**Background**
Restaurants are short of staff to carry food. Distributors who lease equipment to restaurants want an indoor food delivery robot: staff load it, choose a table, and guests take their dishes from it. The distributors also sell advertising on it and repair it on site.

**Goals**
- Carry 40 kg in all, as three separate orders. Each order is a 400 x 300 mm tray with dishes up to 180 mm high.
- Keep every tray between 550 and 1250 mm above the floor, within reach of seated guests.
- Drive at 1.2 m/s.
- Run for 8 hours on a charge, then recharge within 10 hours, unattended at a dock or from a hand charger.
- Show adverts on an upright screen of at least 20 inches. Give staff a separate touch control.
- Let a technician change the battery on site with hand tools, without laying the robot down.

**Constraints**
- It turns on the spot in a 700 mm aisle.
- Height at most 1550 mm, so that staff see over it. Mass at most 70 kg empty.
- Fully loaded, it climbs and holds on 5 degree ramps, also with the power off, and crosses 10 mm door sills.
- It senses people and furniture all round, stops when touched, and never drives off a stair.
- An emergency stop is in reach from every side and survives a 200 N blow of the hand.
- Staff can push it aside when it is switched off.
- Dry indoor rooms, IP20. Spilled drinks must not reach the electrics.
- 2,400 robots a year. It is a middle-priced product: cost matters, but less than reliability.
- The maker assembles and tests in house and has a small machine shop. Regional suppliers offer castings, forgings, sheet metal, machining, extrusions, plastics by every common method, rubber, springs, cable sets and loaded circuit boards.

# The design

**What the restaurant asks of the machine**

I budget 58 kg for the robot, so 98 kg loaded. On a 5 degree ramp that pulls with 98 x 9.81 x sin 5° = 84 N. Two driven wheels of 165 mm each need 84 x 0.0825 / 2 = 3.5 N m. Each order weighs 13.4 kg, or 131 N on a shelf. The blow on the stop button is 200 N.

**A round foot, an open slot and two columns**

| Choice | Taken | Alternative | Why it loses |
|---|---|---|---|
| Base | round, 575 across; the bumper sweeps 600 in a turn | rectangle round the 490 x 420 shelves, with 25 all round for cover and bumper | 540 x 470 has a diagonal of 716, too much for a 700 aisle |
| Driven wheels | on sprung arms between four castors | fixed to the frame | at a ramp's foot they hang 162 x 202 / 364 x tan 5° = 8 mm clear and lose drive |
| Laser scanner | in the middle of a slot open all round | behind a window in the front | it is blind to the rear |
| Shelves | held at the front tower and a rear column | cantilevered from the tower | 131 N x 0.224 m = 29 N m each, 88 N m at the tower's feet |

The front tower carries the screens. The rear column ends at 1183 mm, 85 above the top tray, so dishes there can also be reached over it from the rear. The roof is therefore a cantilever from the tower. It puts the stop button in the open, 1400 mm up.

The shelves stand at 624, 856 and 1088 mm. Between a mat and the screw heads above it 206 mm are free.

**Keeping the tyres on the floor**

I buy hub motors with 5 N m rated and 15 N m peak torque, a 6 N m spring-applied brake and the tyre already on. The ramp's 3.5 N m is within the rating and the brake. At full speed the ramp takes 84 x 1.2 = 100 W, about 4 A plus losses; the driver is rated at 15 A.

Each motor hangs on a milled trailing arm, hinged 110 mm ahead of the axle and 47 mm above the floor. Thrust changes the tyre's load by 47 / 110 = 0.43 of itself. With the pivot at axle height it would be 0.75, and a braking tyre would lose that much more load. The arm drops 9 mm and rises 12 mm at the axle, which covers the ramp's 8 and the sill's 10.

The spring gives 251 N at 58 mm from the pivot, so 132 N at the tyre. With the weight of wheel and arm, the two tyres bear about 337 N. Holding on the ramp then needs a grip of 0.28 facing down.

The castors reach a radius of 285 mm as they swivel, so they can't go further out. On that circle width costs length. I set them 135 mm to each side and 182 fore and aft, which favours braking over cornering.

**A roof that takes a slap**

The button lies 270 mm behind the front uprights' axis, so each corner sees 200 x 0.27 / 2 = 27 N m. Two steel L-plates clamp each roof arm to its upright with bolts 85 mm apart. Each bolt position carries 27 / 0.085 = 0.32 kN. Friction on two faces holds 2 x 0.15 x 4 kN = 1.2 kN.

A shelf is a 2.5 mm plate under a closed frame of 30 x 15 tube. With the load in the middle, each arm sees 131 x 0.413 / 8 = 6.8 N m, or 11 MPa.

**What 2,400 a year pays for**

| Pieces | Material | Process, and what it asks |
|---|---|---|
| Skirts, bands, shells, deck, liners, roof, shelf pans | ABS | injection moulding: draft, even walls, screw bosses |
| Charging panel; light ring | PC-ABS V0; opal PC | injection moulding |
| Main plate, 5 mm | steel S235 | laser-cut, tapped, zinc plated |
| Lidar plate and upper plate, 5 and 6 mm | aluminium 5052 | laser-cut: flat, all features are holes |
| Panel stay, charging plate, belly pan | steel S235 | laser-cut; stay and pan bent |
| Pivot brackets, corner plates, foot brackets | steel S235, 4 mm | progressive die: they repeat 2, 4 and 7 times a robot |
| Wheel carriers | aluminium 6061 | milled from the side outline |
| Slot posts | steel C45 | turned |
| Uprights, roof arms, door posts | aluminium 6063 | one 40 x 20 extrusion, sawn and drilled |
| Shelf plates and frames | aluminium 5052 and 6063 | cut, bent, sawn, welded, powder coated |
| Display window | smoked acrylic | laser-cut flat, bent hot |
| Contact bars | brass C360 | sawn, tapped, nickel plated |

Battery, driver, computers, screens, sensors, castors and fasteners are bought.

**Leads that must not cross the scanner's view**

Four hollow posts carry the tower across the slot, and each takes one lead inside. A moulded M8 plug, 10 mm across, passes the 11 mm bore. Couplings above the slot part the tower from the base. Motor and brake leads leave the hollow axles in loops that follow the suspension.

The brakes clamp whenever their coils lose current. A button at the rear feeds the coils while it is held, so that staff can push the robot. The stop button first brakes at 1 m/s² (1.2 s from full speed). After 1.6 s a delay drops the drive relay and the brakes, whatever the software does.

**Spills**

The deck under the shelves is crowned and turns up behind the liners' aprons. Collars surround the post holes in the slot. The lidar plate drains over the wheels. Over the electrics it is closed but for the scanner's hole, which the scanner's body fills to within 0.5 mm all round.

**Building it and opening it again**

1. The main plate takes arms, motors, castors and electronics, and the lidar plate closes the base. Front skirt, slot cover and bands go on next.
2. The tower is built on its upper plate, set on the four posts and bolted down.
3. Roof arms, display, the tower's covers and the shelves follow. Battery and rear skirt come last.

For a new battery, two screws free the rear skirt and four the charging plate, which takes the battery's hold-down with it. The pack lifts by its handle and comes out at the rear.

**Check against the brief**

| Target | Verdict |
|---|---|
| 40 kg as three orders | met with the load in the middle: 13.4 kg a shelf; a load at a shelf's edge to be tested |
| 400 x 300 tray, 180 high | met: 330 deep at that width, 206 high |
| Trays at 550 to 1250 | met: 634 to 1098 |
| 700 aisle | met: sweeps 600 |
| Height, mass | height met: 1400; mass budget 58 kg, to be weighed |
| 1.2 m/s | to be tested: 835°/s on an 82.5 radius is 1.20 m/s, with no reserve for the tyre's squash, so I order the motors for 860°/s, enough at a radius of 80 |
| 5 degree ramp | torque met; grip to be tested |
| 10 mm sill | to be tested: about 250 N of the motors' 364 |
| 8 hours | to be tested: 620 Wh / 77 W = 8.05 h |
| Recharge in 10 h | to be tested: 24 Ah / 3.5 A = 6.9 h plus the taper; screens and computers sleep meanwhile, since they would draw on the same charger |
| Screens | met: 23.8 inch, and a 10.1 inch touch screen |
| Battery change | met: six screws, robot upright |
| Sensing all round | partly: ultrasonic sensors cover the 5.6 degrees that each post hides from the scanner, but low things straight behind are only felt by the bumper, so the rear band needs ultrasonic sensors there too |
| Stop when touched | partly, and to be tested: two bumper strips go right round, but for 10 mm at each side; they end 86 mm above the floor, and how the tower and shelves are to feel a touch has to be worked out |
| Stairs | to be tested, forwards and in reverse; the floor sensors still miss an edge that runs alongside under a driven wheel |
| Stop button in reach, 200 N on it | reach met: at most 380 mm in from the bumper; corner joints hold; roof moulding and uprights' feet to be tested |
| Push when off | missed: staff must stoop to hold the button, 238 mm above the floor, and with a flat battery it does nothing. A guarded place at hand height, a lead to it through the posts and a charge kept back for the coils have to be worked out |
| Spills, IP20 | to be tested |
| Cost | not costed: suppliers' prices are still to be asked |
| Reliability | not shown: arms, brakes and moving leads need a life test |

The weak spots, and what must change:
- **Stairs.** The brakes give 12 / 0.0825 = 145 N. With some 12 N of rolling drag that is 1.6 m/s², so the stop takes 450 mm plus 120 for the delay. Without the drag it takes about 610. Either needs a grip of 145 / (337 - 0.43 x 145) = 0.53, so the stop must be tried on wet floors. Empty, the brakes give 145 / 58 = 2.5 m/s², but beyond 1.7 the rear castors lift: a softer onset that still stops in time has to be worked out. A floor sensor that looked 580 ahead of the front castors would see the edge too late, so it looks 700 ahead. A slanting edge reaches an outer castor first. The sensor's row of zones is therefore 30 degrees wide and covers 594 x tan 15° = 159 mm to each side; the castors end at 148. But the driven wheels end at 242, and an edge that runs almost alongside can take one of them unseen. The row must become 45 degrees wide, which covers 594 x tan 22.5° = 246 mm; that is only 4 to spare, so the tolerance of its aim has to be worked out. A second sensor in the rear band watches the way back, where a stop from 0.1 m/s takes under 15 mm. At this flat angle both have to be tested on polished floors and at the head of ramps.
- **Ramps.** They must be dry or rough, and the robot goes down them at 0.5 m/s. On a spill it could slide, so the manual asks for a non-slip covering on smooth ramps. Whether the distributors can accept that condition is an open question to them. Stronger wheel springs are no answer: empty, the castors have only 58 x 9.81 - 337 = 232 N as it is to keep the robot level in a stop.
- **Sills.** They are crossed forwards; in reverse the tyres lose load.
- **Bumper.** A strip over 140 degrees at the front would leave the sides and rear unguarded, so each band carries one of 178 degrees. Their 8 mm of overtravel suits only about 0.1 m/s, so the other sensors must slow the robot first. Two ultrasonic sensors in the rear band cover the rear posts' shadows. Low things behind lie under the scanner's plane, so the robot backs at 0.1 m/s at most. The rear strip stands 16 mm further out than the contact bars, and the dock's contacts must reach in over it.
- **Stance.** Feet 270 mm apart are narrow for this height. I estimate that it stands to 11 degrees loaded. A leaning guest can topple that. The castors must go further out under a wider base; how far has to be worked out within the 700 aisle.
- **Run time.** There is no reserve for an ageing battery. A 32 Ah pack worn to 80% gives 0.8 x 32 x 25.9 / 77 = 8.6 h, but the 77 W must still be measured: 6 W more would use that up. The pack needs a 3.5 x 32 / 24 = 4.7 A charger and a well a third larger, for which the wider base must make room.
- **Picture.** The window's rounded foot hides about 6% of it, so the adverts' template stays blank there.

The model below still lacks the brake release at hand height, the wider stance, the larger battery, the floor sensors' wider row, the ultrasonic sensors straight behind, the sensing of touch on tower and shelves, and the brakes' softer onset. I hold its release for them.

design.py (build123d, millimetres) builds the pieces and their assembly, and ends with product, the parts list, where each made piece names the folder of its shop programs. Its other words: bodies: what moves as one, the first standing still; joins: how the copies of a body hold; joints: a tree, each at 0 in the pose drawn; holds_by: the pair that keeps a setting, or hand, or load; stops: copies that meet at the end of a range; rolls: how it runs on the floor; springs: their two ends; cables: drawn only; order: each copy with the way it comes from, and how far; show: about six seconds of the product at work; along: threaded on before the wire is fixed; carries: the load of its use; yearly: how many are made in a year; spec: the ratings, loads, sizes and flows of such a product; drives: what moves each axis; tools: tool points with their payload. Part 1 of 4:

FILE: design.py
"""Restaurant delivery robot: a round differential base, a screen tower and three shelves. The front is -y."""
import math
from functools import cache

from build123d import *


# ---- general
WALL, SHELL_WALL, LINER_WALL = 3, 4.2, 2.8  # the shells' wall lets the melt reach the top of the tower
SEAM, BOND = 0.6, 0.1  # gap between covers; glue line
LAP, LAP_GAP, LAP_DRAFT = 6, 0.2, 1  # at an upright seam, half the wall of the rear cover laps inside the front one
CLEAR = {3: 3.4, 4: 4.5, 5: 5.5, 6: 6.6, 16: 16.5}  # clearance holes; tapped holes are drawn at the major diameter
COVER_HOLE, COVER_SLOT = 5.5, 8  # for M4 and 4.2 screws that lie far apart in a moulding
BOSS_D, PILOT_D, BOSS_DRAFT = 7.6, 3.4, 0.55  # bosses for 4.2 thread-forming screws
WELL_D, WELL_WALL, WELL_DRAFT = 10, 2.4, 1.5  # wells that sink a screw's head
COVE, THIN_COVE, ROOT_COVE = 1.5, 1.2, 0.6  # inside corners of mouldings: half the wall between walls, a quarter at a boss's root and a well's floor
CLINCH_D, LARGE_CLINCH_D, CLINCH_L, PILLAR_L, BOARD_T, BOARD_CORNER = 4.2, 6.4, 12, 40, 1.6, 2  # seats for M3 and M5 clinch nuts
UP, DOWN, FRONT, BACK = (0, 0, 1), (0, 0, -1), (0, -1, 0), (0, 1, 0)
SIDES = (-1, 1)

# ---- base covers
BASE_R = 287.5
BAND_Z, BAND_R, BAND_FOOT_R, BAND_ROUND, BAND_OPEN_R = 45, 286, 284, 28, 258
BAND_LIP, BAND_LIP_T = 3, 1.3
BAND_SCREW_R, BAND_SCREW_ANGLES, BAND_SCALLOP_D, BAND_SCALLOP_TAPER = 268, (-68, -15, 15, 68), 124, 25  # the castors swivel in the scallops
SONAR_Z, SONAR_ANGLES, SONAR_D, SONAR_PITCH = 96, (-46, -23.5, 23.5, 46), 16, 25
REAR_SONAR_ANGLES = (-134, 134)  # in the rear posts' shadows
FLOOR_WINDOW, FLOOR_WINDOW_Z, FLOOR_PLAY = (104, 24), 99, 0.18
FLOOR_OPTIC, FLOOR_PITCH = (34, 18), 9.6  # it meets the floor 700 ahead of the front castors
STRIP_Z, STRIP_H, STRIP_ARC, STRIP_LEAD_ANGLE, STRIP_LEAD_D = 73, 13, 178, 57, 4.5  # one strip on each band
STRIP_R, STRIP_WALL = 300, 2  # it stands 12.5 proud of the skirt, switches in 3 and gives 11
SKIRT_Z, SKIRT_TOP, SKIRT_TOP_R, SKIRT_FLANGE_R = 125, 308, 284.5, 248
BAND_TOP = SKIRT_Z - SEAM
SKIRT_SCREW_R, SKIRT_SCREW_ANGLES, SKIRT_SLOT = 268, (-82, -56, 56, 82), 9  # a driver with a 200 bit passes the wheels
DOOR_SCREW_X, DOOR_SCREW_Z, DOOR_PAD, DOOR_SPOT_D = 38, 286, 14, 11  # the rear skirt is the service door
NOTCH_Z, NOTCH_FOOT, NOTCH_TOP, NOTCH_ROUND = 235, 166, 192, 55  # half widths
COVER_TOP, COVER_R, COVER_TOP_R, COVER_ROUND = 333, 284, 274, 14
COLLAR_T, COLLAR_DRAFT, COVER_COLLAR, DISH_COLLAR, COLLAR_PLAY = 2, 1, 4, 8, 2  # collars keep spills out of the holes round the posts and the lidar
FASCIA_R, FASCIA_Z, FASCIA_HALF = 281, 228, 200
CAMERA_SIZE, CAMERA_Z = (90, 26), 267
CAMERA_PITCH, CAMERA_NOSE, CAMERA_EAR_Y, CAMERA_EAR_Z, CAMERA_EAR = 20, 18, -257, 272, 54  # it looks down, and sees the floor from 230 ahead
EYE_SIZE, EYE_MOUTH, EYE_X, EYE_Z, EYE_ROLL, EYE_Y, EYE_FLARE = (46, 18), (50, 24), 105, 268, 28, -247, 10
EYE_SPLAY, EYE_SHIFT, EYE_NOSE, EYE_EAR_Y, EYE_EAR = 25, 5.5, 21, -236, 29.5  # they look 22 degrees out and 12 up, for flanks and table edges
PANEL_SIZE, PANEL_Z, PANEL_Y, PANEL_R, PANEL_WALL = (150, 124), 200, 272, 285.5, 2.5  # charging panel
BAR_SIZE, BAR_ZS, BAR_SCREW = (90, 12, 10), (168, 193), 32
TERMINAL_WINDOW, TERMINAL_WINDOW_X = (33, 10), -9.5  # the terminals lie straight on the bars
SWITCH_AT, RELEASE_AT, SOCKET_AT, SWITCH_HOLE, SOCKET_HOLE = (-40, 238), (0, 238), (40, 238), 19.2, 12.2
BELT_Z, BELT_FOOT_R, BELT_ROUND = 360, 285, 14
RING_Z, RING_TOP, RING_R, RING_IN_R, RING_WALL = 399, 421, 286, 272, 2.5
RING_SCREW_R, RING_SCREW_ANGLE, RING_TAB = 264, 22, 14
LENS_W, LENS_T, LENS_SLOT = 16, 2, 11
LOW_LENS_L, LOW_LENS_Z, HIGH_LENS_L, HIGH_LENS_Z = 68, 176, 96, 578

# ---- tower covers
SHOULDER_Z, FLARE_Z, NECK_Z, TOWER_R = 476, 495, 665, 271
SHOULDER_DRAFT = 2.2  # the level edge of the bay rises both ways from the seam
COLUMN_Z, COLUMN_R, COLUMN_TOP, COLUMN_TOP_R, COLUMN_ROUND = 620, 279, 1183, 275, 28
BAY_FRONT, BAY_REAR, BAY_ROUND, BAY_REAR_ROUND, EDGE_Y = -204, 249, 120, 95, -208.5  # the shells' edges round the shelf bay
LINING_GAP, LINING_INSET = 0.2, 1
EDGE_LAND, LAND_Z, LAND_RUN_OUT = 1.2, 554, (36, 28)  # the rear column's shell and liner end in a square land
ROOF_Z, FACE_Y, HEAD_ROUND, BEZEL_ARC = 1386, -229, 78.5, 85
ARC_Y, ARC_Z = FACE_Y + HEAD_ROUND, ROOF_Z - HEAD_ROUND  # the head turns into the roof about this axis
ROOF_END, ROOF_CORNER_X = 70, 98  # centres of the roof's rear corners
HEAD_HALF, PANE_HALF, PANE_Z, PANE_TOP, PANE_ROUND = 145, 148, 655, 1183, 110
PANE_R, PANE_T, PANE_SEAT = TOWER_R - 1.9, 2, 5  # the pane is bonded behind the window's rim
PANE_EYE_Z, PANE_EYE_D = 1176, 8
TOUCH_SIZE, TOUCH_Z, TOUCH_Y = (250, 153), 1268.5, -216.5
TOUCH_MODULE = (235, 143, 8)  # 10.1 inch module
BROW_SIZE, BROW_Z = (24, 12), 1357
LINER_Y, LINER_HALF, LINER_ROOT, LINER_Z, LINER_SCREW_Z = -177, 148, 170, 552, 1216
DECK_Z, DECK_R, DECK_TOP_R, DECK_ROUND, DECK_WING_Z = 548, 284, 232, 50, 562
UPSTAND_OUT, UPSTAND_DRAFT, APRON_GAP = 1.3, 1, 0.4  # the deck turns up along both liners, whose aprons hang 10 down over it and shed spills onto it
RIB_COVE, APRON_Z = 3, DECK_WING_Z + 1.5
DECK_SEAT_R, DECK_LIP, DECK_CROWN, DECK_GATE = 150, 2, 2, (125, 0)  # spills run off the crown; the hatch lies on a raised seat
HATCH_OPENING, HATCH_Y, HATCH_R, HATCH_T = (170, 230), 8, 164, 2  # over the tower's boards
GASKET_D, GASKET_BORE, GASKET_T, SEAL_T = 326, 306, 3, 0.8
STOP_AT, STOP_Z, STOP_HOLE, STOP_WELL_RS = (0, 80), 1373, 16.25, (23, 33)  # the stop button stands in a well
ROOF_RIB, ROOF_RIB_Y = (236, 1.6), 16  # two ribs lead a blow on the button into the roof arms
MIC_Y, MIC_XS, MIC_D, ANTENNA_Y = -70, (-45, -15, 15, 45), 4, 10
GATE_HOLE, DRILL_POINT = 6, 118  # left where a sprue is drilled out

# ---- shelves
SHELF_ZS, SHELF_W, SHELF_D, SHELF_FRONT = (624, 856, 1088), 490, 420, -176.5
SHELF_FRONT_R, SHELF_REAR_R, SHELF_HALF_H, SHELF_RIM, SHELF_FLOOR = 120, 140, 13, 9, 7.5
SHELF_T, SHELF_INSET, SHELF_SCREW_DROP, SHELF_FLANGE = 2.5, 4.5, 37, 46  # the screws lie 24 under the plate, which clears a driver 44 across
SHELF_TUBE, SHELF_TUBE_WALL, SHELF_TUBE_ROUND, SHELF_FRAME_YS = (30, 15), 1.5, 2, (-171, 220)  # a closed frame of tube takes the twist
# A shelf is 2.5 shorter than its bay. Its flange seats on the front uprights; its rear lies on a ledge, where a slotted lug takes up 2.2 either way
LEDGE_W, LEDGE_H, LEDGE_DROP, LUG_Y, LUG_L, LUG_FOOT, LUG_SLOT = 20, 30, 24, 232, 18, 18, 10
SHELF_MID, SHELF_PLATE_TOP = SHELF_FRONT + SHELF_D / 2, SHELF_T - SHELF_HALF_H
SHELF_LENS_L, SHELF_LENS_Y, SHELF_LENS_TOP, SHELF_BOARD_X, MAT_T = 125, 37, 5, 229, 2
SHELF_LENS_LEAN = 3  # of its ends, where the pan's mould shuts
CORBEL_SIZE, CORBEL_ROUND, CORBEL_WALL, CORBEL_SCREW_X, CORBEL_DROP = (120, 33, 38), 12, 2.4, 43, SHELF_SCREW_DROP
CORBEL_EDGE, CORBEL_DRAFT = 8, 1.5
SENSOR_D, SENSOR_NOSE, SENSOR_TILT = 7, 6.5, 40  # a dish sensor looks 10 to 70 degrees forward of plumb, along the whole shelf below
LEAD_X, LEAD_D = -28, 9
SHELF_LEAD_AT = (LEAD_X, 228)

# ---- chassis
WHEEL_D, WHEEL_W, TRACK = 165, 45, 440
AXLE_Z, AXLE_D, AXLE_FLATS, AXLE_BORE = WHEEL_D / 2, 17, 14, 9.5
CASTOR_D, CASTOR_W, CASTOR_H, CASTOR_TRAIL, CASTOR_PLATE, CASTOR_PITCH, CASTOR_T = 75, 25, 95, 20, 60, 46, 3
CASTOR_WASHER = (10, 5.3, 1)  # keeps the screws' tips inside the main plate
MAIN_Z, MAIN_T, MAIN_R, WHEEL_BAY_X = CASTOR_H, 5, 252, 194
MAIN_TOP = MAIN_Z + MAIN_T
# With 40 kg aboard, holding on a 5 degree slope takes a grip of 0.28 facing down and 0.23 facing up; going down it, a dry floor gives 1.15 m/s2, and the robot keeps to 0.5 m/s there.
# A 10 sill takes 250 N of the motors' 364. It is crossed forwards, after a turn on the spot; in reverse the tyres give 180 N, enough only with a run of 0.2 m/s.
# The castors keep the floor up to 1.3 m/s2 of speeding up, 1.7 of braking and 1.05 in a turn. The robot speeds up at 0.5 m/s2 (0.3 on a slope) and turns at 0.5.
CARRIER_X, PIVOT_Y, PIVOT_Z, PIVOT_D, PIVOT_L = 175, -110, 47, 12, 40
DROOP, BUMP = 4.7, 6.3  # degrees: 9 and 12 at the axle; the foot of a 5 degree ramp takes 8 of droop, a sill 10 of bump
CARRIER_W, CARRIER_BEAM, CARRIER_HALF, CARRIER_ROUND, CARRIER_CHAMFER = 29, 24, 25, 10, 0.5
TAIL_Z, TAIL_T, TAIL_ROOT, TAIL_END, TAIL_HOLE, TAIL_HOLE_Y = 61, 10, 34, 64, 17, 49  # the carrier's tail plays between two rubber rings on the stop tube
BUSH_D, BUSH_L, BUSH_FLANGE, BUSH_T, BUSH_OVERSIZE, PIVOT_FLOAT = 14, 15, 20, 1, 0.08, 0.7
BRACKET_T, BRACKET_L, BRACKET_Y, BRACKET_SCREW, DOWEL_Y, DOWEL_D, DOWEL_L = 4, 48, -94, 11, 21, 4, 8  # two dowels set the wheel's toe
DOWEL_SEAT, DOWEL_SLIP, DOWEL_SLOT = DOWEL_D - 0.02, DOWEL_D + 0.03, (5, 4.1)  # pressed into the main plate; the bracket has a hole for one and a slot for the other
BRACKET_HALF, BRACKET_SHOULDER, BRACKET_NECK, BRACKET_EYE, BRACKET_ROUND = (CARRIER_W + PIVOT_FLOAT) / 2 + BUSH_T + BRACKET_T, 16, (6, 20), 35, 8
CAP_T, CAP_SCREW_Y, CAP_Z, CAP_GAP = 8, 17, AXLE_Z + AXLE_FLATS / 2, 1
SPRING_D, SPRING_WIRE, SPRING_COILS, SPRING_FREE, SPRING_FITTED = 24, 3.5, 6, 49.5, 41  # 29.6 N/mm, 251 N; 8.2 N/mm at the tyre
SPRING_Y, SPRING_Z, SPRING_SEAT_D = -52, MAIN_Z - SPRING_FITTED, 25
TUBE_Y, TUBE_D, TUBE_WALL, TUBE_L, SPRING_WASHER = 48, 10, 1.5, 53, (25, 6.4, 1.5)
TUBE_Z = MAIN_Z - TUBE_L
BATTERY_SIZE, BATTERY_Y, PAD_SIZE, PAD_T, PAD_GAP = (105, 212, 105), 118, (80, 44), 6, 4
PAN_Z, PAN_T, PAN_HALF, PAN_WALL, PAN_LIP = 60, 3, 108, 60, 82
PAN_TOP = PAN_Z + PAN_T
BATTERY_TOP = PAN_TOP + BATTERY_SIZE[2]
BRIDGE_T, BRIDGE_Y, BRIDGE_HALF, BRIDGE_H, BRIDGE_SCREW = 2, 196, 42, 30, (28, 16)
BRIDGE_Z = BATTERY_TOP + PAD_GAP
MID_Z, MID_T, MID_R = 300, 5, 276  # lidar plate
MID_TOP = MID_Z + MID_T
STAY_Y, STAY_T, STAY_HALF, STAY_FOOT, STAY_BOARD_Z = 238, 2, 75, 24, 188
DOOR_POST_X, PORT_ZS, PORT_SCREW_ZS = 100, (130, 296), (140, 270)  # the charging plate closes the battery's way out between two posts
POST_D, POST_CHAMFER, SLOT_POST_D, SLOT_POST_XY = 16, 0.5, 22, 160
STUD_D, STUD_PITCH, STUD_L, STUD_RUN_OUT, STUD_BORE, STUD_CHAMFER = 16, 1.5, 16, 2.5, 11, 0.8  # a moulded M8 plug, 10 across, passes the bore
COUPLING_D, COUPLING_L, COUPLING_RISE = 10, 60, 7
LIDAR_D, LIDAR_BODY_D, LIDAR_TOP, LIDAR_PITCH, LIDAR_EAR = 62, 76, 357, 66, 3  # it hangs in its plate, and comes out downward
LIDAR_Z = MID_Z - LIDAR_EAR
UPPER_T, UPPER_R = 6, 276
UPPER_Z = RING_Z - UPPER_T
COMPUTER_Y, POWER_Y, DRIVER_X, DRIVER_Y, ANDROID_Y, NODE_Y = -160, -52, 115, 118, -45, 85
SPEAKER_X, SPEAKER_W, SPEAKER_CUT, SPEAKER_PITCH = 175, 66, 61, 53
POWER_SIZE, NODE_SIZE, ANDROID_SIZE, LIGHT_SIZE, BOARD_EDGE = (196, 110), (92, 60), (146, 102), (96, 14), 5

# ---- tower frame
PROFILE_W, PROFILE_D, PROFILE_WALL, PROFILE_WEB, PROFILE_ROUND = 40, 20, 2.5, 10, 2
UPRIGHT_X, UPRIGHT_Y, UPRIGHT_TOP, REAR_UPRIGHT_TOP = 100, -190, 1341, 1145
REAR_UPRIGHT_Y = BAY_REAR + PROFILE_D / 2
ARM_END, ROOF_SCREW_YS, ROOF_LINER_YS = 100, (-130, 45), (-100, 80)
ARM_Z = UPRIGHT_TOP + PROFILE_D / 2
CORNER_T, CORNER_W, CORNER_THROAT, CORNER_ROUND = 4, 19, 30, 6  # an L of steel on each side joins a roof arm to its upright; its throat clears the roof liner
CORNER_BOLTS, CORNER_PEG, PEG_D, PEG_H = (40, 125), 75, 5.2, 2  # along both legs, from where the profiles' axes cross
FOOT_T, FOOT_W, FOOT_H, FOOT_L, FOOT_UP, FOOT_OUT = 4, 30, 72, 55, (28, 60), (26, 45)
SHELL_FOOT_X, SHELL_FOOT_Y = 190, 174
SHEET_T, SHEET_HALF, SHEET_Z, SHEET_TOP, SHEET_SCREW_ZS = 2, 159, 606, 1310, (622, 1266)  # display carrier
SHEET_Y = UPRIGHT_Y - PROFILE_D / 2 - SHEET_T
DISPLAY_SIZE, DISPLAY_PICTURE, DISPLAY_Z, VESA = (317, 543, 11), (296, 527), 906, 100  # 23.8 inch module, VESA 100
SLEEVE_D, SLEEVE_BORE, SLEEVE_HOLE, SLEEVE_L, SLEEVE_SLOT = 8, 5.8, 7.86, 3, (11, 7.92)
PLUG_D = 10  # plugged holes in the front liner give the bezel's screws
REAR_FACE = BAY_REAR - SLEEVE_L
TIE_BASE, TIE_RISE, TIE_LOOP_D, TIE_ZS = (10, 14), 4.2, 6.2, (640, 1190)
RISERS = {"stop": -55, "ceiling": -42, "antenna": -30, "guest camera": -14, "touch screen": 14, "brow camera": 26, "microphones": 38, "display": 58}  # x of the cables up the tower
MOTOR_LEAD_X, BRAKE_LEAD_X, MOTOR_TIE_X, MOTOR_TIE_Y, STRAP_Y = 134, 143, 120, -76, -78


def four(x, y, cx=0, cy=0):
    """The corners of a rectangle of half sizes x and y."""
    return [(cx + i * x, cy + j * y) for j in SIDES for i in SIDES]


def pair(x, *ys):
    """Places at both sides, the right ones first."""
    return [(s * x, y) for s in SIDES for y in ys]


def around(r, angles):
    """Points on a circle, at angles from the front."""
    return [(r * math.sin(math.radians(a)), -r * math.cos(math.radians(a))) for a in angles]


def both_ends(points):
    return [*points, *((-x, -y) for x, y in points)]


def board_holes(size, cx=0, cy=0):
    return four(size[0] / 2 - BOARD_EDGE, size[1] / 2 - BOARD_EDGE, cx, cy)


# ---- hole patterns
CASTORS, SPACERS, DOOR_POSTS = four(135, 182), pair(135, -128) + pair(190, 130), pair(DOOR_POST_X, STAY_Y - STAY_T - PROFILE_D / 2)
SLOT_POSTS, DECK_POSTS, COUPLINGS = four(SLOT_POST_XY, SLOT_POST_XY), four(105, 95), four(130, 100)
CASTOR_SCREWS = [p for x, y in CASTORS for p in four(CASTOR_PITCH / 2, CASTOR_PITCH / 2, x, y)]
SPRINGS, STOP_TUBES, CAP_SCREWS = pair(CARRIER_X, SPRING_Y), pair(CARRIER_X, TUBE_Y), pair(CARRIER_X, -CAP_SCREW_Y, CAP_SCREW_Y)
BRACKET_SCREWS, DOWELS = (pair(CARRIER_X, BRACKET_Y - v, BRACKET_Y + v) for v in (BRACKET_SCREW, DOWEL_Y))
PAN_SCREWS, BRIDGE_SCREWS = pair(73, BATTERY_Y - 90, BATTERY_Y + 90), pair(BRIDGE_SCREW[0], BRIDGE_Z + BRIDGE_SCREW[1])
COMPUTER_EARS, DRIVER_EARS = four(82, 35), four(70, 30)
UNIT_SCREWS = [(x, y + COMPUTER_Y) for x, y in COMPUTER_EARS] + [(DRIVER_X + y, DRIVER_Y - x) for x, y in DRIVER_EARS]
POWER_HOLES = board_holes(POWER_SIZE) + [(-40, s * (POWER_SIZE[1] / 2 - BOARD_EDGE)) for s in SIDES]
STAY_FEET, STAY_HEADS, PORT_SCREWS = pair(60, 15 - STAY_Y), pair(40, -13 - STAY_Y), pair(DOOR_POST_X, *PORT_SCREW_ZS)
FASCIA_BOSSES, PANEL_BOSSES = four(64, 22, 0, 267), four(64, 45, 0, PANEL_Z)  # x, z
BAND_SCREWS, SKIRT_SCREWS = around(BAND_SCREW_R, BAND_SCREW_ANGLES), around(SKIRT_SCREW_R, SKIRT_SCREW_ANGLES)
COVER_SCREWS, LIDAR_SCREWS = both_ends(SKIRT_SCREWS), four(LIDAR_PITCH / 2, LIDAR_PITCH / 2)
DOOR_SCREWS = pair(DOOR_SCREW_X, DOOR_SCREW_Z)
DISH_SCREWS = four(238, 50) + four(50, 235)
RING_SCREWS = around(RING_SCREW_R, [q + s * RING_SCREW_ANGLE for q in range(0, 360, 90) for s in SIDES])
SPEAKER_SCREWS = [p for s in SIDES for p in four(SPEAKER_PITCH / 2, SPEAKER_PITCH / 2, s * SPEAKER_X)]
UPRIGHTS = [(-UPRIGHT_X, UPRIGHT_Y), (UPRIGHT_X, UPRIGHT_Y), (0, REAR_UPRIGHT_Y)]
FEET = [(x, y - math.copysign(PROFILE_D / 2, y)) for x, y in UPRIGHTS] + four(SHELL_FOOT_X, SHELL_FOOT_Y)  # each points inward
FOOT_SCREWS = [(x, y - math.copysign(out, y)) for x, y in FEET for out in FOOT_OUT]
LIDAR_PLATE_DRAINS, DRAIN_D = four(228, 60), 40  # over the wheels; over the electrics the plate is closed
UPPER_PLATE_WINDOWS = [([(0, -165)], 112), ([(88, 45), (-88, 45)], 62), ([(72, 158), (-72, 158)], 72), (four(172, 76), 62), ([(108, -40), (-108, -40)], 44)]
STAY_WINDOWS, PORT_WINDOW = [(257, 96, 60), (118, 96, 18)], (242, 104, 36)  # z, width, height; the stay's upper window clears the front camera's plug and lead
SHEET_WINDOWS = [(DISPLAY_Z - 165, 130, 170), (DISPLAY_Z + 165, 130, 170), (TOUCH_Z - 10, 130, 70)]
UPPER_CLINCHES = board_holes(ANDROID_SIZE, 0, ANDROID_Y) + board_holes(NODE_SIZE, 0, NODE_Y)
LIGHT_HOLES = [s * (LIGHT_SIZE[0] / 2 - BOARD_EDGE) for s in SIDES]
SHELL_BOSSES = [(s * x, z) for x, z in ((150, 618), (152.5, 1256)) for s in SIDES]  # x, z
FOOT_BOSSES = [(s * SHELL_FOOT_X, RING_Z + FOOT_UP[1]) for s in SIDES]
BEZEL_BOSSES = four(136, 28, 0, TOUCH_Z)
CORBEL_BOSSES = [(s * CORBEL_SCREW_X, z - CORBEL_DROP) for z in SHELF_ZS for s in SIDES]
COLUMN_BOSSES = [(s * 55, 1135) for s in SIDES]
SHELF_BOSSES = four(185, 105, 0, SHELF_MID) + four(70, 120, 0, SHELF_MID)
SHELF_FIXINGS, LEDGE_FIXINGS = ([z - drop for z in SHELF_ZS] for drop in (SHELF_SCREW_DROP, LEDGE_DROP))
FRONT_SLEEVES, REAR_SLEEVES = [(s * UPRIGHT_X, z) for z in (*SHELF_FIXINGS, LINER_SCREW_Z) for s in SIDES], [(0, z) for z in LEDGE_FIXINGS]
ROOF_SCREWS = [(s * UPRIGHT_X, y) for y in ROOF_SCREW_YS for s in SIDES]
ROOF_LINER_SCREWS = [(s * UPRIGHT_X, y) for y in ROOF_LINER_YS for s in SIDES]
CORNER_HOLES, CORNER_PEGS = [p for v in CORNER_BOLTS for p in ((v, 0), (0, v))], [(CORNER_PEG, 0), (0, CORNER_PEG)]
CAMERA_BOSSES = pair(CAMERA_EAR, CAMERA_EAR_Z)
EYE_BOSSES = [(s * (EYE_X - e * EYE_EAR * math.sin(math.radians(EYE_ROLL))), EYE_Z + e * EYE_EAR * math.cos(math.radians(EYE_ROLL))) for s in SIDES for e in SIDES]


# ---------------------------------------------------------------- sketches and bodies that several pieces share
def facing(y):
    """The upright plane at y, seen from the front: its x and y are the robot's x and z."""
    return Plane.XZ.offset(-y)


def level(z):
    return Plane.XY.offset(z)


def aimed(point, way):
    """A place whose z points along way."""
    return Location(Plane(origin=point, z_dir=way, x_dir=(0, 1, 0) if abs(way[0]) > 0.9 else (1, 0, 0)))


def on_level(points, z, way=UP):
    return [aimed((x, y, z), way) for x, y in points]


def on_wall(points, y, way):
    return [aimed((x, y, z), way) for x, z in points]


def outline(plane, *corners):
    """A polygon of corners (u, v) or (u, v, radius)."""
    with BuildSketch(plane) as sketch:
        Polygon(*(c[:2] for c in corners), align=None)
        for u, v, radius in (c for c in corners if any(c[2:])):
            fillet(sketch.vertices().sort_by_distance((u, v, 0))[0], radius)
    return sketch.sketch


def circles(plane, points, d):
    with BuildSketch(plane) as sketch:
        with Locations(*points):
            Circle(d / 2)
    return sketch.sketch


def oblongs(plane, points, w, h, r=0, turn=0):
    """Rectangles with corners of radius r; slots if r is half of h."""
    with BuildSketch(plane) as sketch:
        with Locations(*points):
            if 2 * r >= h:
                SlotOverall(w, h, rotation=turn)
            elif r:
                RectangleRounded(w, h, r, rotation=turn)
            else:
                Rectangle(w, h, rotation=turn)
    return sketch.sketch


def folded(plane, path, t):
    """The section of a sheet t thick with square bends of inner radius t. The sheet lies left of path."""
    ways = [Vector(b[0] - a[0], b[1] - a[1]).normalized() for a, b in zip(path, path[1:])]
    left = [Vector(-w.Y, w.X) * t for w in ways]
    near, far = [path[0]], [(path[0][0] + left[0].X, path[0][1] + left[0].Y)]
    for k, (u, v) in enumerate(path[1:-1]):
        inward, shift = ways[k].cross(ways[k + 1]).Z > 0, left[k] + left[k + 1]
        near.append((u, v, 2 * t if inward else t))
        far.append((u + shift.X, v + shift.Y, t if inward else 2 * t))
    return outline(plane, *near, path[-1], (path[-1][0] + left[-1].X, path[-1][1] + left[-1].Y), *far[::-1])


def turned(*corners):
    """The body of revolution about z of corners (r, z) or (r, z, radius)."""
    with BuildPart() as body:
        revolve(outline(Plane.XZ, *corners), Axis.Z)
    return body.part


def slab(x=(-700, 700), y=(-700, 700), z=(-300, 1700)):
    return Solid.make_box(x[1] - x[0], y[1] - y[0], z[1] - z[0], Plane((x[0], y[0], z[0])))


def bosses(plane, points, length, within):
    """Drafted screw bosses with their tips on plane, running along its normal into a wall."""
    spread = length * math.tan(math.radians(BOSS_DRAFT))
    boss = turned((PILOT_D / 2, 0), (BOSS_D / 2, 0), (BOSS_D / 2 + spread, length), (PILOT_D / 2 - spread, length))
    with BuildPart() as body:
        with Locations(*(Location(plane) * Pos(*p) for p in points)):
            add(boss)
        add(within, mode=Mode.INTERSECT)
    return body.part


def boss_roots(builder):
    """Where the bosses just added meet their wall; the floors of their holes are left out."""
    return builder.edges(Select.NEW).filter_by(lambda edge: edge.length > 2 * BOSS_D)


def wells(plane, points, depth, hole=0, cove=ROOT_COVE):
    """Wells with their floors' far side on plane: the outer cones or, given the screw's hole, the pockets."""
    spread = depth * math.tan(math.radians(WELL_DRAFT))
    if hole:
        cone = turned((0, -0.5), (hole / 2, -0.5), (hole / 2, WELL_WALL), (WELL_D / 2, WELL_WALL, cove), (WELL_D / 2 + spread, depth + WELL_WALL), (0, depth + WELL_WALL))
    else:
        cone = turned((0, 0), (WELL_D / 2 + WELL_WALL, 0), (WELL_D / 2 + WELL_WALL + spread, depth), (0, depth))
    return [Location(plane) * Pos(*p) * cone for p in points]


def pocket(floor, depth, draft, cove):
    """A drafted pocket that opens to the front, rounded all round its floor."""
    with BuildPart() as body:
        extrude(floor, depth, taper=-draft)
        fillet(body.edges().group_by(Axis.Y)[-1], cove)
    return body.part


def collars(z, points, bore, high):
    """Drafted collars that stand on the level z round holes."""
    r, spread = bore / 2, high * math.tan(math.radians(COLLAR_DRAFT))
    collar = turned((r, 0), (r + COLLAR_T, 0), (r + COLLAR_T - spread, high), (r + spread, high))
    return [Pos(x, y, z) * collar for x, y in points]


def between(a, b, z):
    """The radius at height z of the line from a to b, both (r, z)."""
    return a[0] + (b[0] - a[0]) * (z - a[1]) / (b[1] - a[1])


def band_r(z):
    return between((BAND_FOOT_R, BAND_Z), (BAND_R, BAND_TOP), z)


def skirt_r(z):
    return between((BASE_R, SKIRT_Z), (SKIRT_TOP_R, SKIRT_TOP), z)


def tower_r(z):
    return between((RING_R, FLARE_Z), (TOWER_R, NECK_Z), z)


def lens_plane(radius, z, depth):
    """The floor of a light bar's rebate, its x running up the skin."""
    up = Vector(0, radius(z) - radius(z + 1), 1).normalized()
    return Plane(origin=(0, -radius(z), z), x_dir=up, z_dir=(0, -up.Z, up.Y)).offset(-depth)


LOW_LENS, HIGH_LENS = lens_plane(skirt_r, LOW_LENS_Z, 1.6), lens_plane(tower_r, HIGH_LENS_Z, 1.9)
BOTTOM_PAST = 80  # how far a room runs on past an open end


@cache
def band_body(inset=0):
    top = BAND_TOP + (BOTTOM_PAST if inset else 0)
    return turned((0, BAND_Z + inset), (band_r(BAND_Z + inset) - inset, BAND_Z + inset, BAND_ROUND - inset), (band_r(top) - inset, top), (0, top))


@cache
def skirt_body(inset=0):
    foot = SKIRT_Z - (BOTTOM_PAST if inset else 0)
    return turned((0, foot), (skirt_r(foot) - inset, foot), (skirt_r(SKIRT_TOP - inset) - inset, SKIRT_TOP - inset, WALL + 1.5 - inset), (0, SKIRT_TOP - inset))


@cache
def cover_body(inset=0):
    foot = SKIRT_TOP + SEAM - (2 if inset else 0)
    radius = lambda z: between((COVER_R, SKIRT_TOP), (COVER_TOP_R, COVER_TOP), z) - inset * 1.08
    return turned((0, foot), (radius(foot), foot), (radius(COVER_TOP - inset), COVER_TOP - inset, COVER_ROUND - inset), (0, COVER_TOP - inset))


@cache
def belt_body(inset=0):
    top = RING_Z - SEAM + (2 if inset else 0)
    return turned((0, BELT_Z + inset), (BELT_FOOT_R - inset, BELT_Z + inset, BELT_ROUND - inset), (RING_R - inset, top), (0, top))


@cache
def front_body(inset=0):
    """The skin of the shoulder and the front tower."""
    past = BOTTOM_PAST if inset else 0
    return turned((0, RING_TOP + SEAM - past), (RING_R - inset, RING_TOP + SEAM - past), (RING_R - inset, FLARE_Z, 300 - inset),
                  (TOWER_R - inset, NECK_Z, 400 + inset), (TOWER_R - inset, ARC_Z - SEAM + past), (0, ARC_Z - SEAM + past))


@cache
def rear_body(inset=0):
    """The skin of the shoulder and the rear column."""
    foot = RING_TOP + SEAM - (BOTTOM_PAST if inset else 0)
    return turned((0, foot), (RING_R - inset, foot), (RING_R - inset, FLARE_Z, 300 - inset), (COLUMN_R - inset, COLUMN_Z, 400 + inset),
                  (COLUMN_TOP_R - inset, COLUMN_TOP - inset, COLUMN_ROUND - inset), (0, COLUMN_TOP - inset))


@cache
def bay(inset=0):
    """The shelf bay, open to both sides, that is cut out of the skin."""
    top = ARC_Z + 2 * BOTTOM_PAST
    front = lambda z: between((BAY_FRONT, SHOULDER_Z + BAY_ROUND), (EDGE_Y, ARC_Z), z) + inset
    floor = lambda y: SHOULDER_Z + inset + abs(y) * math.tan(math.radians(SHOULDER_DRAFT))
    with BuildPart() as body:
        extrude(outline(Plane.YZ, (front(floor(BAY_FRONT)), floor(BAY_FRONT + inset), BAY_ROUND - inset), (0, floor(0)), (BAY_REAR - inset, floor(BAY_REAR - inset), BAY_REAR_ROUND - inset),
                        (BAY_REAR - inset, top), (front(top), top)), 400, both=True)
    return body.part


@cache
def rib(inset=0):
    """The raised middle of the front liner, which covers the uprights."""
    with BuildPart() as body:
        extrude(outline(level(SHOULDER_Z - BOTTOM_PAST), *rib_corners(inset, EDGE_Y - 25 - inset)), 1100, dir=UP)
    return body.part


def rib_corners(inset, y):
    slope = (LINER_ROOT - LINER_HALF) / (LINER_Y - EDGE_Y)
    half = lambda at: LINER_HALF + (LINER_Y - at) * slope - inset * math.hypot(1, slope)
    top = LINER_Y - inset
    return [(half(y), y), (half(top), top, 12 - inset), (-half(top), top, 12 - inset), (-half(y), y)]


def hood(section):
    """The tower's section at the head, carried over the bend, along the roof and round its rear corners."""
    bend, rise = Axis((0, ARC_Y, ARC_Z), (-1, 0, 0)), Axis((ROOF_CORNER_X, ROOF_END, 0), UP)
    top = section.rotate(bend, 90)
    side = (Pos(0, ROOF_END - ARC_Y) * top).split(Plane.YZ.offset(ROOF_CORNER_X))
    with BuildPart() as body:
        revolve(section, bend, 90)
        extrude(top, ROOF_END - ARC_Y, dir=BACK)
        corner = revolve(side, rise, 90)
        mirror(corner, Plane.YZ)
        extrude(side.rotate(rise, 90), 2 * ROOF_CORNER_X, dir=(-1, 0, 0))
    return body.part


def under_hood(y):
    """All that lies behind y and under the same face where it has turned into the roof."""
    top = ARC_Z + ARC_Y - y
    with BuildPart() as body:
        extrude(outline(Plane.YZ, (y, PANE_TOP), (BASE_R, PANE_TOP), (BASE_R, top), (y, top, ARC_Y - y)), BASE_R, both=True)
    return body.part


def roof_section(inset=0):
    with BuildSketch(level(ARC_Z)) as sketch:
        Circle(TOWER_R - inset)
        with Locations((0, FACE_Y + inset)):
            Rectangle(2 * TOWER_R, EDGE_Y - FACE_Y, align=(Align.CENTER, Align.MIN), mode=Mode.INTERSECT)
    return sketch.sketch


def u_window(y, grow=0, top=PANE_TOP):
    """The outline of the black panel."""
    half, foot = PANE_HALF + grow, PANE_Z - grow
    return outline(facing(y), (-half, foot, PANE_ROUND + grow), (half, foot, PANE_ROUND + grow), (half, top), (-half, top))


def shelf_outline(z, inset=0):
    x, front, rear = SHELF_W / 2 - inset, SHELF_FRONT + inset, SHELF_FRONT + SHELF_D - inset
    return outline(level(z), (-x, front, SHELF_FRONT_R - inset), (x, front, SHELF_FRONT_R - inset), (x, rear, SHELF_REAR_R - inset), (-x, rear, SHELF_REAR_R - inset))


def cut_holes(points, d, plane=Plane.XY, depth=8):
    """The cutters of holes through a wall that lies on plane."""
    return extrude(circles(plane, points, d), depth, both=True, mode=Mode.PRIVATE)


# ---------------------------------------------------------------- covers of the base (origin: the robot's axis on the floor)
def band_wells(hole=0):
    return wells(level(MAIN_Z).rotated((180, 0, 0)), [(x, -y) for x, y in BAND_SCREWS], MAIN_Z - BAND_Z, hole)


def band_half():
    with BuildPart() as band:
        add(band_body())
        lip = band_r(BAND_TOP) - WALL + BAND_LIP_T
        add(turned((0, BAND_TOP), (lip, BAND_TOP), (lip - 0.05, BAND_TOP + BAND_LIP), (0, BAND_TOP + BAND_LIP)))
        add(band_room(), mode=Mode.SUBTRACT)
        add(band_wells(COVER_HOLE), mode=Mode.SUBTRACT)
        extrude(circles(Plane.XY, [(0, 0)], 2 * BAND_OPEN_R), BAND_Z + 9, mode=Mode.SUBTRACT)
        extrude(circles(level(BAND_Z), CASTORS[:2], BAND_SCALLOP_D), BAND_ROUND, taper=BAND_SCALLOP_TAPER, mode=Mode.SUBTRACT)
        split(bisect_by=facing(-SEAM / 2))
    return band.part


@cache
def band_room():
    with BuildPart() as room:
        add(band_body(WALL))
        add(band_wells(), mode=Mode.SUBTRACT)
        fillet(room.edges(Select.NEW), THIN_COVE)
    return room.part


def radial(angle, r, z):
    """A plane that touches the circle r at an angle from the front, its normal outward."""
    return Plane(Rot(0, 0, angle) * Location(facing(-r)) * Pos(0, z))


def floor_window(y, inset=0):
    return oblongs(facing(y), [(0, FLOOR_WINDOW_Z)], FLOOR_WINDOW[0] - 2 * inset, FLOOR_WINDOW[1] - 2 * inset, 6 - inset)


BAND_HOLES = [*((radial(angle, BAND_FOOT_R, SONAR_Z), [s * SONAR_PITCH / 2 for s in SIDES], SONAR_D) for angle in SONAR_ANGLES),
              (radial(STRIP_LEAD_ANGLE, BAND_FOOT_R, STRIP_Z + STRIP_H / 2), [0], STRIP_LEAD_D)]


def front_band_moulding():
    with BuildPart() as band:
        add(band_half())
        extrude(floor_window(-BAND_FOOT_R + 12), 20, mode=Mode.SUBTRACT)
    return band.part


def drilled_band(holes):
    with BuildPart() as band:
        add(front_band_moulding())
        for face, xs, d in holes:
            add(cut_holes([(x, 0) for x in xs], d, face, 5), mode=Mode.SUBTRACT)
    return band.part


def make_front_band():
    return drilled_band(BAND_HOLES)


def make_rear_band():
    """The front band's moulding, drilled for the two outer ultrasonic sensors and the strip's lead."""
    return drilled_band(BAND_HOLES[:1] + BAND_HOLES[3:])


def skirt_rebate():
    return (skirt_body((WALL - LAP_GAP) / 2) & slab(y=(-LAP - SEAM, 0))) - drum(SKIRT_FLANGE_R, (MID_TOP, SKIRT_TOP))


def skirt_half(tongue):
    with BuildPart() as skirt:
        add(skirt_body())
        split(bisect_by=facing(-SEAM / 2))
        if tongue:
            add(skirt_body((WALL + LAP_GAP) / 2) & slab(y=(-SEAM, LAP), z=(SKIRT_Z, SKIRT_TOP)))
        else:
            add(skirt_rebate(), mode=Mode.SUBTRACT)
        add(skirt_body(WALL), mode=Mode.SUBTRACT)
        add(cut_holes([(0, 0)], 2 * SKIRT_FLANGE_R, level(SKIRT_TOP)), mode=Mode.SUBTRACT)
    return skirt.part


def lens_outline(plane, length, grow=0):
    return oblongs(plane, [(0, 0)], length + 2 * grow, LENS_W + 2 * grow, 4 + grow)


def skirt_notch():
    top = between((NOTCH_FOOT, NOTCH_Z), (NOTCH_TOP, SKIRT_TOP), SKIRT_TOP + 9)
    with BuildPart() as notch:
        extrude(outline(facing(-100), (-NOTCH_FOOT, NOTCH_Z, NOTCH_ROUND), (NOTCH_FOOT, NOTCH_Z, NOTCH_ROUND), (top, SKIRT_TOP + 9), (-top, SKIRT_TOP + 9)), 200, dir=FRONT)
    return notch.part


def make_front_skirt():
    with BuildPart() as skirt:
        add(skirt_half(tongue=False))
        add(cut_holes(SKIRT_SCREWS, COVER_HOLE, level(SKIRT_TOP)), mode=Mode.SUBTRACT)
        add(skirt_notch(), mode=Mode.SUBTRACT)
        extrude(lens_outline(LOW_LENS, LOW_LENS_L, SEAM), 5, mode=Mode.SUBTRACT)
        extrude(oblongs(LOW_LENS, [(0, 0)], LOW_LENS_L - 5, LENS_SLOT, 2), -5, mode=Mode.SUBTRACT)
    return skirt.part


def panel_outline(y, inset=0):
    return oblongs(facing(y), [(0, PANEL_Z)], PANEL_SIZE[0] - 2 * inset, PANEL_SIZE[1] - 2 * inset, 12 - inset)


DOOR_Y = STAY_Y + PILLAR_L


def door_pads():
    """Flat seats for the pillars, drafted from the flange down."""
    foot, draft = DOOR_SCREW_Z - DOOR_PAD / 2, math.tan(math.radians(BOSS_DRAFT))
    with BuildPart() as pads:
        places = [(x, -DOOR_Y - WALL - DOOR_PAD * draft) for x, _ in DOOR_SCREWS]
        extrude(oblongs(level(foot), places, DOOR_PAD, 2 * WALL), SKIRT_TOP - 1 - foot, taper=-BOSS_DRAFT)
        add(skirt_body(1), mode=Mode.INTERSECT)
    return pads.part


def make_rear_skirt():
    """Its flange slides in under the slot cover, along the cover's bosses, and its tongues into the front skirt; two screws through steel sleeves hold it there."""
    with BuildPart() as skirt:
        add(skirt_half(tongue=True))
        extrude(panel_outline(-250, -1), 50, mode=Mode.SUBTRACT)
        for points, width in ((SKIRT_SCREWS, SKIRT_SLOT), ([(x, -y) for x, y in DOOR_POSTS], SKIRT_SLOT + 4)):
            extrude(oblongs(level(MID_TOP), [(x, y - width + 40) for x, y in points], 80, width, width, 90), WALL, mode=Mode.SUBTRACT)
        add(door_pads())
        add(cut_holes(DOOR_SCREWS, SLEEVE_HOLE, facing(-DOOR_Y)), mode=Mode.SUBTRACT)
        extrude(circles(facing(-DOOR_Y - SLEEVE_L), DOOR_SCREWS, DOOR_SPOT_D), WALL, mode=Mode.SUBTRACT)
    return skirt.part


def make_slot_cover():
    """Its front bosses clamp the front skirt's flange; the rear ones stand on the plate and guide the rear skirt."""
    with BuildPart() as cover:
        add(cover_body())
        add(cover_body(WALL), mode=Mode.SUBTRACT)
        for z, points in ((SKIRT_TOP, COVER_SCREWS[:4]), (MID_TOP, COVER_SCREWS[4:])):
            add(bosses(level(z), points, COVER_TOP - z, cover_body(1) + drum(COVER_TOP_R, (MID_TOP, SKIRT_TOP))))
        for points, d in (([(0, 0)], LIDAR_D + COLLAR_PLAY), (SLOT_POSTS, SLOT_POST_D + COLLAR_PLAY)):
            add(cut_holes(points, d, level(COVER_TOP)), mode=Mode.SUBTRACT)
            add(collars(COVER_TOP, points, d, COVER_COLLAR))
    return cover.part


def eye_outline(y, grow=0):
    """The two slanted openings of the side cameras."""
    return [oblongs(facing(y), [(s * EYE_X, EYE_Z)], EYE_MOUTH[0] + 2 * grow, EYE_MOUTH[1] + 2 * grow, EYE_MOUTH[1], 90 + s * EYE_ROLL) for s in SIDES]


def drum(r, z=(0, 400)):
    return turned((0, z[0]), (r, z[0]), (r, z[1]), (0, z[1]))


@cache
def fascia_room():
    with BuildPart() as room:
        add(drum(FASCIA_R - WALL))
        for mouth in eye_outline(EYE_Y + 2.5, 3.5):
            extrude(mouth, 35, taper=-EYE_FLARE, mode=Mode.SUBTRACT)
            fillet(room.edges(Select.NEW), THIN_COVE)
    return room.part


def make_sensor_fascia():
    with BuildPart() as fascia:
        add(drum(FASCIA_R))
        low = MID_TOP - SEAM
        extrude(outline(facing(-150), (-FASCIA_HALF + 20, FASCIA_Z, 40), (FASCIA_HALF - 20, FASCIA_Z, 40), (FASCIA_HALF, low - 3), (NOTCH_TOP - 3, low - 3), (NOTCH_TOP - 3, SKIRT_TOP),
                        (3 - NOTCH_TOP, SKIRT_TOP), (3 - NOTCH_TOP, low - 3), (-FASCIA_HALF, low - 3)), 150, dir=FRONT, mode=Mode.INTERSECT)
        add(fascia_room(), mode=Mode.SUBTRACT)
        for y, points in ((-STAY_Y, FASCIA_BOSSES), (CAMERA_EAR_Y, CAMERA_BOSSES)):
            add(bosses(facing(y), points, 45, drum(FASCIA_R - 1)))
            fillet(boss_roots(fascia), ROOT_COVE)
        add(bosses(facing(EYE_EAR_Y), EYE_BOSSES, 45, drum(FASCIA_R - 1)))
        for mouth, window in zip(eye_outline(EYE_Y, 1.5), eye_outline(EYE_Y, SEAM)):
            add(pocket(mouth, 35, EYE_FLARE, ROOT_COVE), mode=Mode.SUBTRACT)
            extrude(window, -3, mode=Mode.SUBTRACT)
        extrude(oblongs(facing(CAMERA_EAR_Y - 9), [(0, CAMERA_Z)], *(v + 2 * SEAM for v in CAMERA_SIZE), 20), 25, mode=Mode.SUBTRACT)
    return fascia.part


@cache
def panel_dish(inset=0):
    return pocket(panel_outline(-PANEL_Y - inset, 0.5 + inset), 20, 2, THIN_COVE + PANEL_WALL - inset)


def make_charging_panel():
    """Drawn at the front, like the rear skirt, and turned to the rear."""
    with BuildPart() as panel:
        add(panel_dish())
        add(panel_dish(PANEL_WALL), mode=Mode.SUBTRACT)
        add(drum(PANEL_R), mode=Mode.INTERSECT)
        add(bosses(facing(-STAY_Y), PANEL_BOSSES, 40, slab(y=(-PANEL_Y - 1, 0))))
        fillet(boss_roots(panel), ROOT_COVE)
        for points, d in (([SWITCH_AT, RELEASE_AT], SWITCH_HOLE), ([SOCKET_AT], SOCKET_HOLE), ([(s * BAR_SCREW, z) for z in BAR_ZS for s in SIDES], CLEAR[4])):
            add(cut_holes(points, d, facing(-PANEL_Y)), mode=Mode.SUBTRACT)
        extrude(oblongs(facing(-PANEL_Y), [(TERMINAL_WINDOW_X, z) for z in BAR_ZS], *TERMINAL_WINDOW, 2), PANEL_WALL, mode=Mode.SUBTRACT)
    return panel.part

def make_belt_dish():
    with BuildPart() as dish:
        add(belt_body())
        add(belt_body(WALL), mode=Mode.SUBTRACT)
        add(bosses(level(UPPER_Z).rotated((180, 0, 0)), DISH_SCREWS, UPPER_Z - BELT_Z, belt_body(1)))
        add(cut_holes(SLOT_POSTS, SLOT_POST_D + COLLAR_PLAY, level(BELT_Z)), mode=Mode.SUBTRACT)
        add(collars(BELT_Z + WALL, SLOT_POSTS, SLOT_POST_D + COLLAR_PLAY, DISH_COLLAR))
        grille = [(s * SPEAKER_X + 8 * k, 0) for s in SIDES for k in range(-3, 4)]
        extrude(oblongs(level(BELT_Z), grille, 50, 4, 2, 90), WALL, mode=Mode.SUBTRACT)
    return dish.part


def make_ring_segment():
    """A quarter of the light ring: a channel that holds the LED strip behind its opal face."""
    with BuildPart() as segment:
        floor, inner = RING_Z + RING_WALL, RING_R - RING_WALL
        add(turned((RING_IN_R, RING_Z), (RING_R, RING_Z), (RING_R - 0.25, RING_TOP), (inner + 0.25, RING_TOP), (inner, floor, THIN_COVE),
                   (RING_IN_R + RING_WALL, floor, THIN_COVE), (RING_IN_R + RING_WALL - 0.2, RING_TOP - 4), (RING_IN_R + 0.2, RING_TOP - 4)))
        extrude(outline(level(RING_Z), (0, -SEAM), (-300, -300 - SEAM), (300, -300 - SEAM)), 30, dir=UP, mode=Mode.INTERSECT)
        for s, point in zip(SIDES, RING_SCREWS):
            extrude(oblongs(level(RING_Z), around(RING_SCREW_R + 1.5, [s * RING_SCREW_ANGLE]), RING_TAB, RING_TAB + 3, 3, s * RING_SCREW_ANGLE), RING_WALL)
            add(cut_holes([point], CLEAR[4], level(RING_Z)), mode=Mode.SUBTRACT)
    return segment.part


def light_bar(length):
    with BuildPart() as lens:
        extrude(lens_outline(Plane.XY, length), LENS_T)
    return lens.part


def make_low_lens():
    return light_bar(LOW_LENS_L)


def make_high_lens():
    return light_bar(HIGH_LENS_L)


# ---------------------------------------------------------------- covers of the tower
HIGH_GATE = HIGH_LENS.from_local_coords((HIGH_LENS_L / 2 - 7, 0))  # under the light bar


def shell_laps(gap=0):
    """The rear shell's two tongues or, given their gap, the front shell's rebates."""
    outer, tip, draft = RING_R - (SHELL_WALL + LAP_GAP) / 2 + gap, -LAP - 3 * gap, LAP * math.tan(math.radians(LAP_DRAFT))
    inner, foot, top = RING_R - SHELL_WALL + (-1 if gap else LAP_GAP), RING_TOP + (0 if gap else SEAM), SHOULDER_Z + (1 if gap else 0)
    with BuildPart() as laps:
        extrude(outline(level(foot), (inner, SEAM), (outer, SEAM), (outer - draft, tip), (inner + draft, tip)), top - foot, dir=UP)
        mirror(about=Plane.YZ)
    return laps.part


def front_shell_moulding():
    with BuildPart() as shell:
        add(front_body())
        add(front_body(SHELL_WALL), mode=Mode.SUBTRACT)
        split(bisect_by=facing(-SEAM / 2))
        add(bay(), mode=Mode.SUBTRACT)
        add(shell_laps(LAP_GAP), mode=Mode.SUBTRACT)
        add(pane_rebate(), mode=Mode.SUBTRACT)
        extrude(u_window(-200), 90, dir=FRONT, mode=Mode.SUBTRACT)
        add(slab((-HEAD_HALF, HEAD_HALF), z=(PANE_TOP, ARC_Z)), mode=Mode.SUBTRACT)
        extrude(lens_outline(HIGH_LENS, HIGH_LENS_L, SEAM), 5, mode=Mode.SUBTRACT)
        extrude(oblongs(HIGH_LENS, [(-5, 0)], HIGH_LENS_L - 16, LENS_SLOT, 2), -5, mode=Mode.SUBTRACT)
        add(bosses(facing(SHEET_Y), SHELL_BOSSES, 40, front_body(SHELL_WALL - 1)))
        add(bosses(facing(-SHELL_FOOT_Y), FOOT_BOSSES, 45, front_body(SHELL_WALL - 1)))
    return shell.part


def make_front_shell():
    with BuildPart() as shell:
        add(front_shell_moulding())
        add(cut_holes([(0, HIGH_GATE.Z)], GATE_HOLE, facing(HIGH_GATE.Y)), mode=Mode.SUBTRACT)
    return shell.part


def pane_rebate():
    with BuildPart() as rebate:
        extrude(u_window(-200, PANE_SEAT + SEAM, PANE_TOP + SEAM), 90, dir=FRONT)
        add(drum(PANE_R + BOND, (FLARE_Z, ARC_Z)), mode=Mode.INTERSECT)
    return rebate.part


def make_pane():
    """Smoked acrylic, cut flat and bent hot, so its edges stand square to its face."""
    with BuildPart() as blank:
        add(drum(PANE_R, (FLARE_Z, ARC_Z)))
        extrude(u_window(-200, PANE_SEAT), 90, dir=FRONT, mode=Mode.INTERSECT)
    with BuildPart() as pane:
        thicken(blank.faces().filter_by(GeomType.CYLINDER).sort_by(SortBy.AREA)[-1], -PANE_T)
        add(cut_holes([(0, PANE_EYE_Z)], PANE_EYE_D, facing(-PANE_R)), mode=Mode.SUBTRACT)
    return pane.part


@cache
def column_skin(inset=0, face=BAY_REAR):
    """The rear skin, its sides cut back so that it meets the plane at face in a land; the cut runs out in the bay's curve."""
    half = lambda r: math.sqrt((r - inset) ** 2 - (face + EDGE_LAND) ** 2)
    knee, (out, down) = half(between((RING_R, FLARE_Z), (COLUMN_R, COLUMN_Z), LAND_Z)), LAND_RUN_OUT
    side = outline(facing(face + WALL), (half(COLUMN_TOP_R), COLUMN_TOP), (half(COLUMN_R), COLUMN_Z, 200), (knee, LAND_Z, 50), (knee + out, LAND_Z - down), (knee + out, COLUMN_TOP))
    with BuildPart() as edges:
        extrude(side, 25, taper=2)
        mirror(about=Plane.YZ)
    return rear_body(inset) - edges.part


def make_rear_shell():
    with BuildPart() as shell:
        add(column_skin())
        add(rear_body(SHELL_WALL), mode=Mode.SUBTRACT)
        split(bisect_by=facing(SEAM / 2), keep=Keep.BOTTOM)
        add(bay(), mode=Mode.SUBTRACT)
        add(shell_laps())
        rearward = lambda y: facing(y).rotated((0, 0, 180))
        add(bosses(rearward(BAY_REAR - LINING_GAP), CORBEL_BOSSES + COLUMN_BOSSES, 35, rear_body(SHELL_WALL - 1)))
        add(bosses(rearward(SHELL_FOOT_Y), FOOT_BOSSES, 45, rear_body(SHELL_WALL - 1)))
    return shell.part


def dome(inset=0):
    slope = math.hypot(1, (DECK_R - DECK_TOP_R) / (DECK_Z - SHOULDER_Z))
    radius = lambda z: between((DECK_R, SHOULDER_Z), (DECK_TOP_R, DECK_Z), z) - inset * slope
    foot, seat, seat_r = SHOULDER_Z - 2, DECK_Z - inset, DECK_SEAT_R - inset / 2.4
    bed, rim = seat - DECK_LIP, seat - DECK_LIP - DECK_CROWN
    return turned((0, foot), (radius(foot), foot), (radius(rim), rim, DECK_ROUND - inset), (HATCH_R + 2, bed), (seat_r + DECK_LIP, bed), (seat_r, seat), (0, seat))


def hatch_opening():
    with BuildPart() as opening:
        extrude(oblongs(level(DECK_Z), [(0, HATCH_Y)], *HATCH_OPENING, 20), -2 * LINER_WALL, taper=-2)
    return opening.part


def upstand(inset=0):
    """Where the deck turns up round the front uprights."""
    with BuildPart() as body:
        extrude(outline(level(DECK_WING_Z), *rib_corners(inset - UPSTAND_OUT, EDGE_Y - 25 - inset)), DECK_WING_Z - SHOULDER_Z, dir=DOWN, taper=-UPSTAND_DRAFT)
    return body.part


@cache
def under_deck(inset=0):
    """All that lies under the deck's face: the bay's floor, the upstand and the dome, blended into each other."""
    with BuildPart() as body:
        add(slab((-350, 350), (-350, 350), (RING_TOP, DECK_WING_Z)))
        add(bay(LINING_GAP + LINER_WALL - inset), mode=Mode.SUBTRACT)
        add(upstand(inset))
        fillet(body.edges(Select.NEW).filter_by_position(Axis.Z, SHOULDER_Z, DECK_WING_Z - 1), RIB_COVE + inset)
        add(dome(inset))
        fillet(body.edges(Select.NEW), COVE + inset)
    return body.part


def deck_moulding():
    with BuildPart() as deck:
        for skin, half in ((front_body(LINING_INSET), (-350, 0)), (column_skin(LINING_INSET, REAR_FACE), (0, 350))):
            add(skin & slab(y=half, z=(SHOULDER_Z - 1, DECK_WING_Z)))
        add(under_deck(), mode=Mode.INTERSECT)
        add(under_deck(LINER_WALL), mode=Mode.SUBTRACT)
        add(cut_holes(DECK_POSTS, COVER_HOLE, level(DECK_Z)), mode=Mode.SUBTRACT)
        add(hatch_opening(), mode=Mode.SUBTRACT)
    return deck.part


def make_deck():
    with BuildPart() as deck:
        add(deck_moulding())
        add(cut_holes([DECK_GATE], GATE_HOLE, level(DECK_Z)), mode=Mode.SUBTRACT)
    return deck.part


def make_deck_hatch():
    with BuildPart() as hatch:
        extrude(circles(Plane.XY, [(0, 0)], 2 * HATCH_R), HATCH_T)
        add(cut_holes(DECK_POSTS, CLEAR[4]), mode=Mode.SUBTRACT)
    return hatch.part


def make_hatch_gasket():
    return tube(GASKET_D, GASKET_BORE, GASKET_T)  # squeezed by a third


def sleeve_seats(points, y):
    """A liner is fixed at the middle shelf; it grows and shrinks along slots at the other sleeves."""
    fixed = [p for p in points if p[1] in (SHELF_FIXINGS[1], LEDGE_FIXINGS[1])]
    slots = oblongs(facing(y), [p for p in points if p not in fixed], *SLEEVE_SLOT, SLEEVE_D, 90)
    return [cut_holes(fixed, SLEEVE_HOLE, facing(y)), extrude(slots, 2 * LINER_WALL, both=True, mode=Mode.PRIVATE)]


def lining(inset, apron=False):
    """All that lies behind the faces of both liners, or behind those of their aprons, up to a drafted top."""
    foot, rise, proud = LINER_Z - 30, math.tan(math.radians(SHOULDER_DRAFT)), APRON_GAP + LINER_WALL if apron else 0
    with BuildPart() as body:
        add(slab((-350, 350), (-350, 350), (foot, ARC_Z + BOTTOM_PAST)))
        add(bay(LINING_GAP + LINER_WALL + proud - inset), mode=Mode.SUBTRACT)
        add(rib(inset - proud - (UPSTAND_OUT if apron else 0)) & slab(z=(foot, ARC_Z + BOTTOM_PAST)))
        fillet(body.edges(Select.NEW).filter_by_position(Axis.Z, foot + 1, ARC_Z), RIB_COVE + inset)
        if apron:
            roof = [(y, APRON_Z + LINER_WALL - inset + (abs(y) + LINER_Y) * rise) for y in (400, 0, -400)]
            extrude(outline(Plane.YZ, (-400, SHOULDER_Z), (400, SHOULDER_Z), *roof), 400, both=True, mode=Mode.INTERSECT)
            fillet(body.edges().filter_by(lambda edge: edge.center().Z > DECK_WING_Z and math.hypot(edge.center().X, edge.center().Y) < 340), COVE)
    return body.part
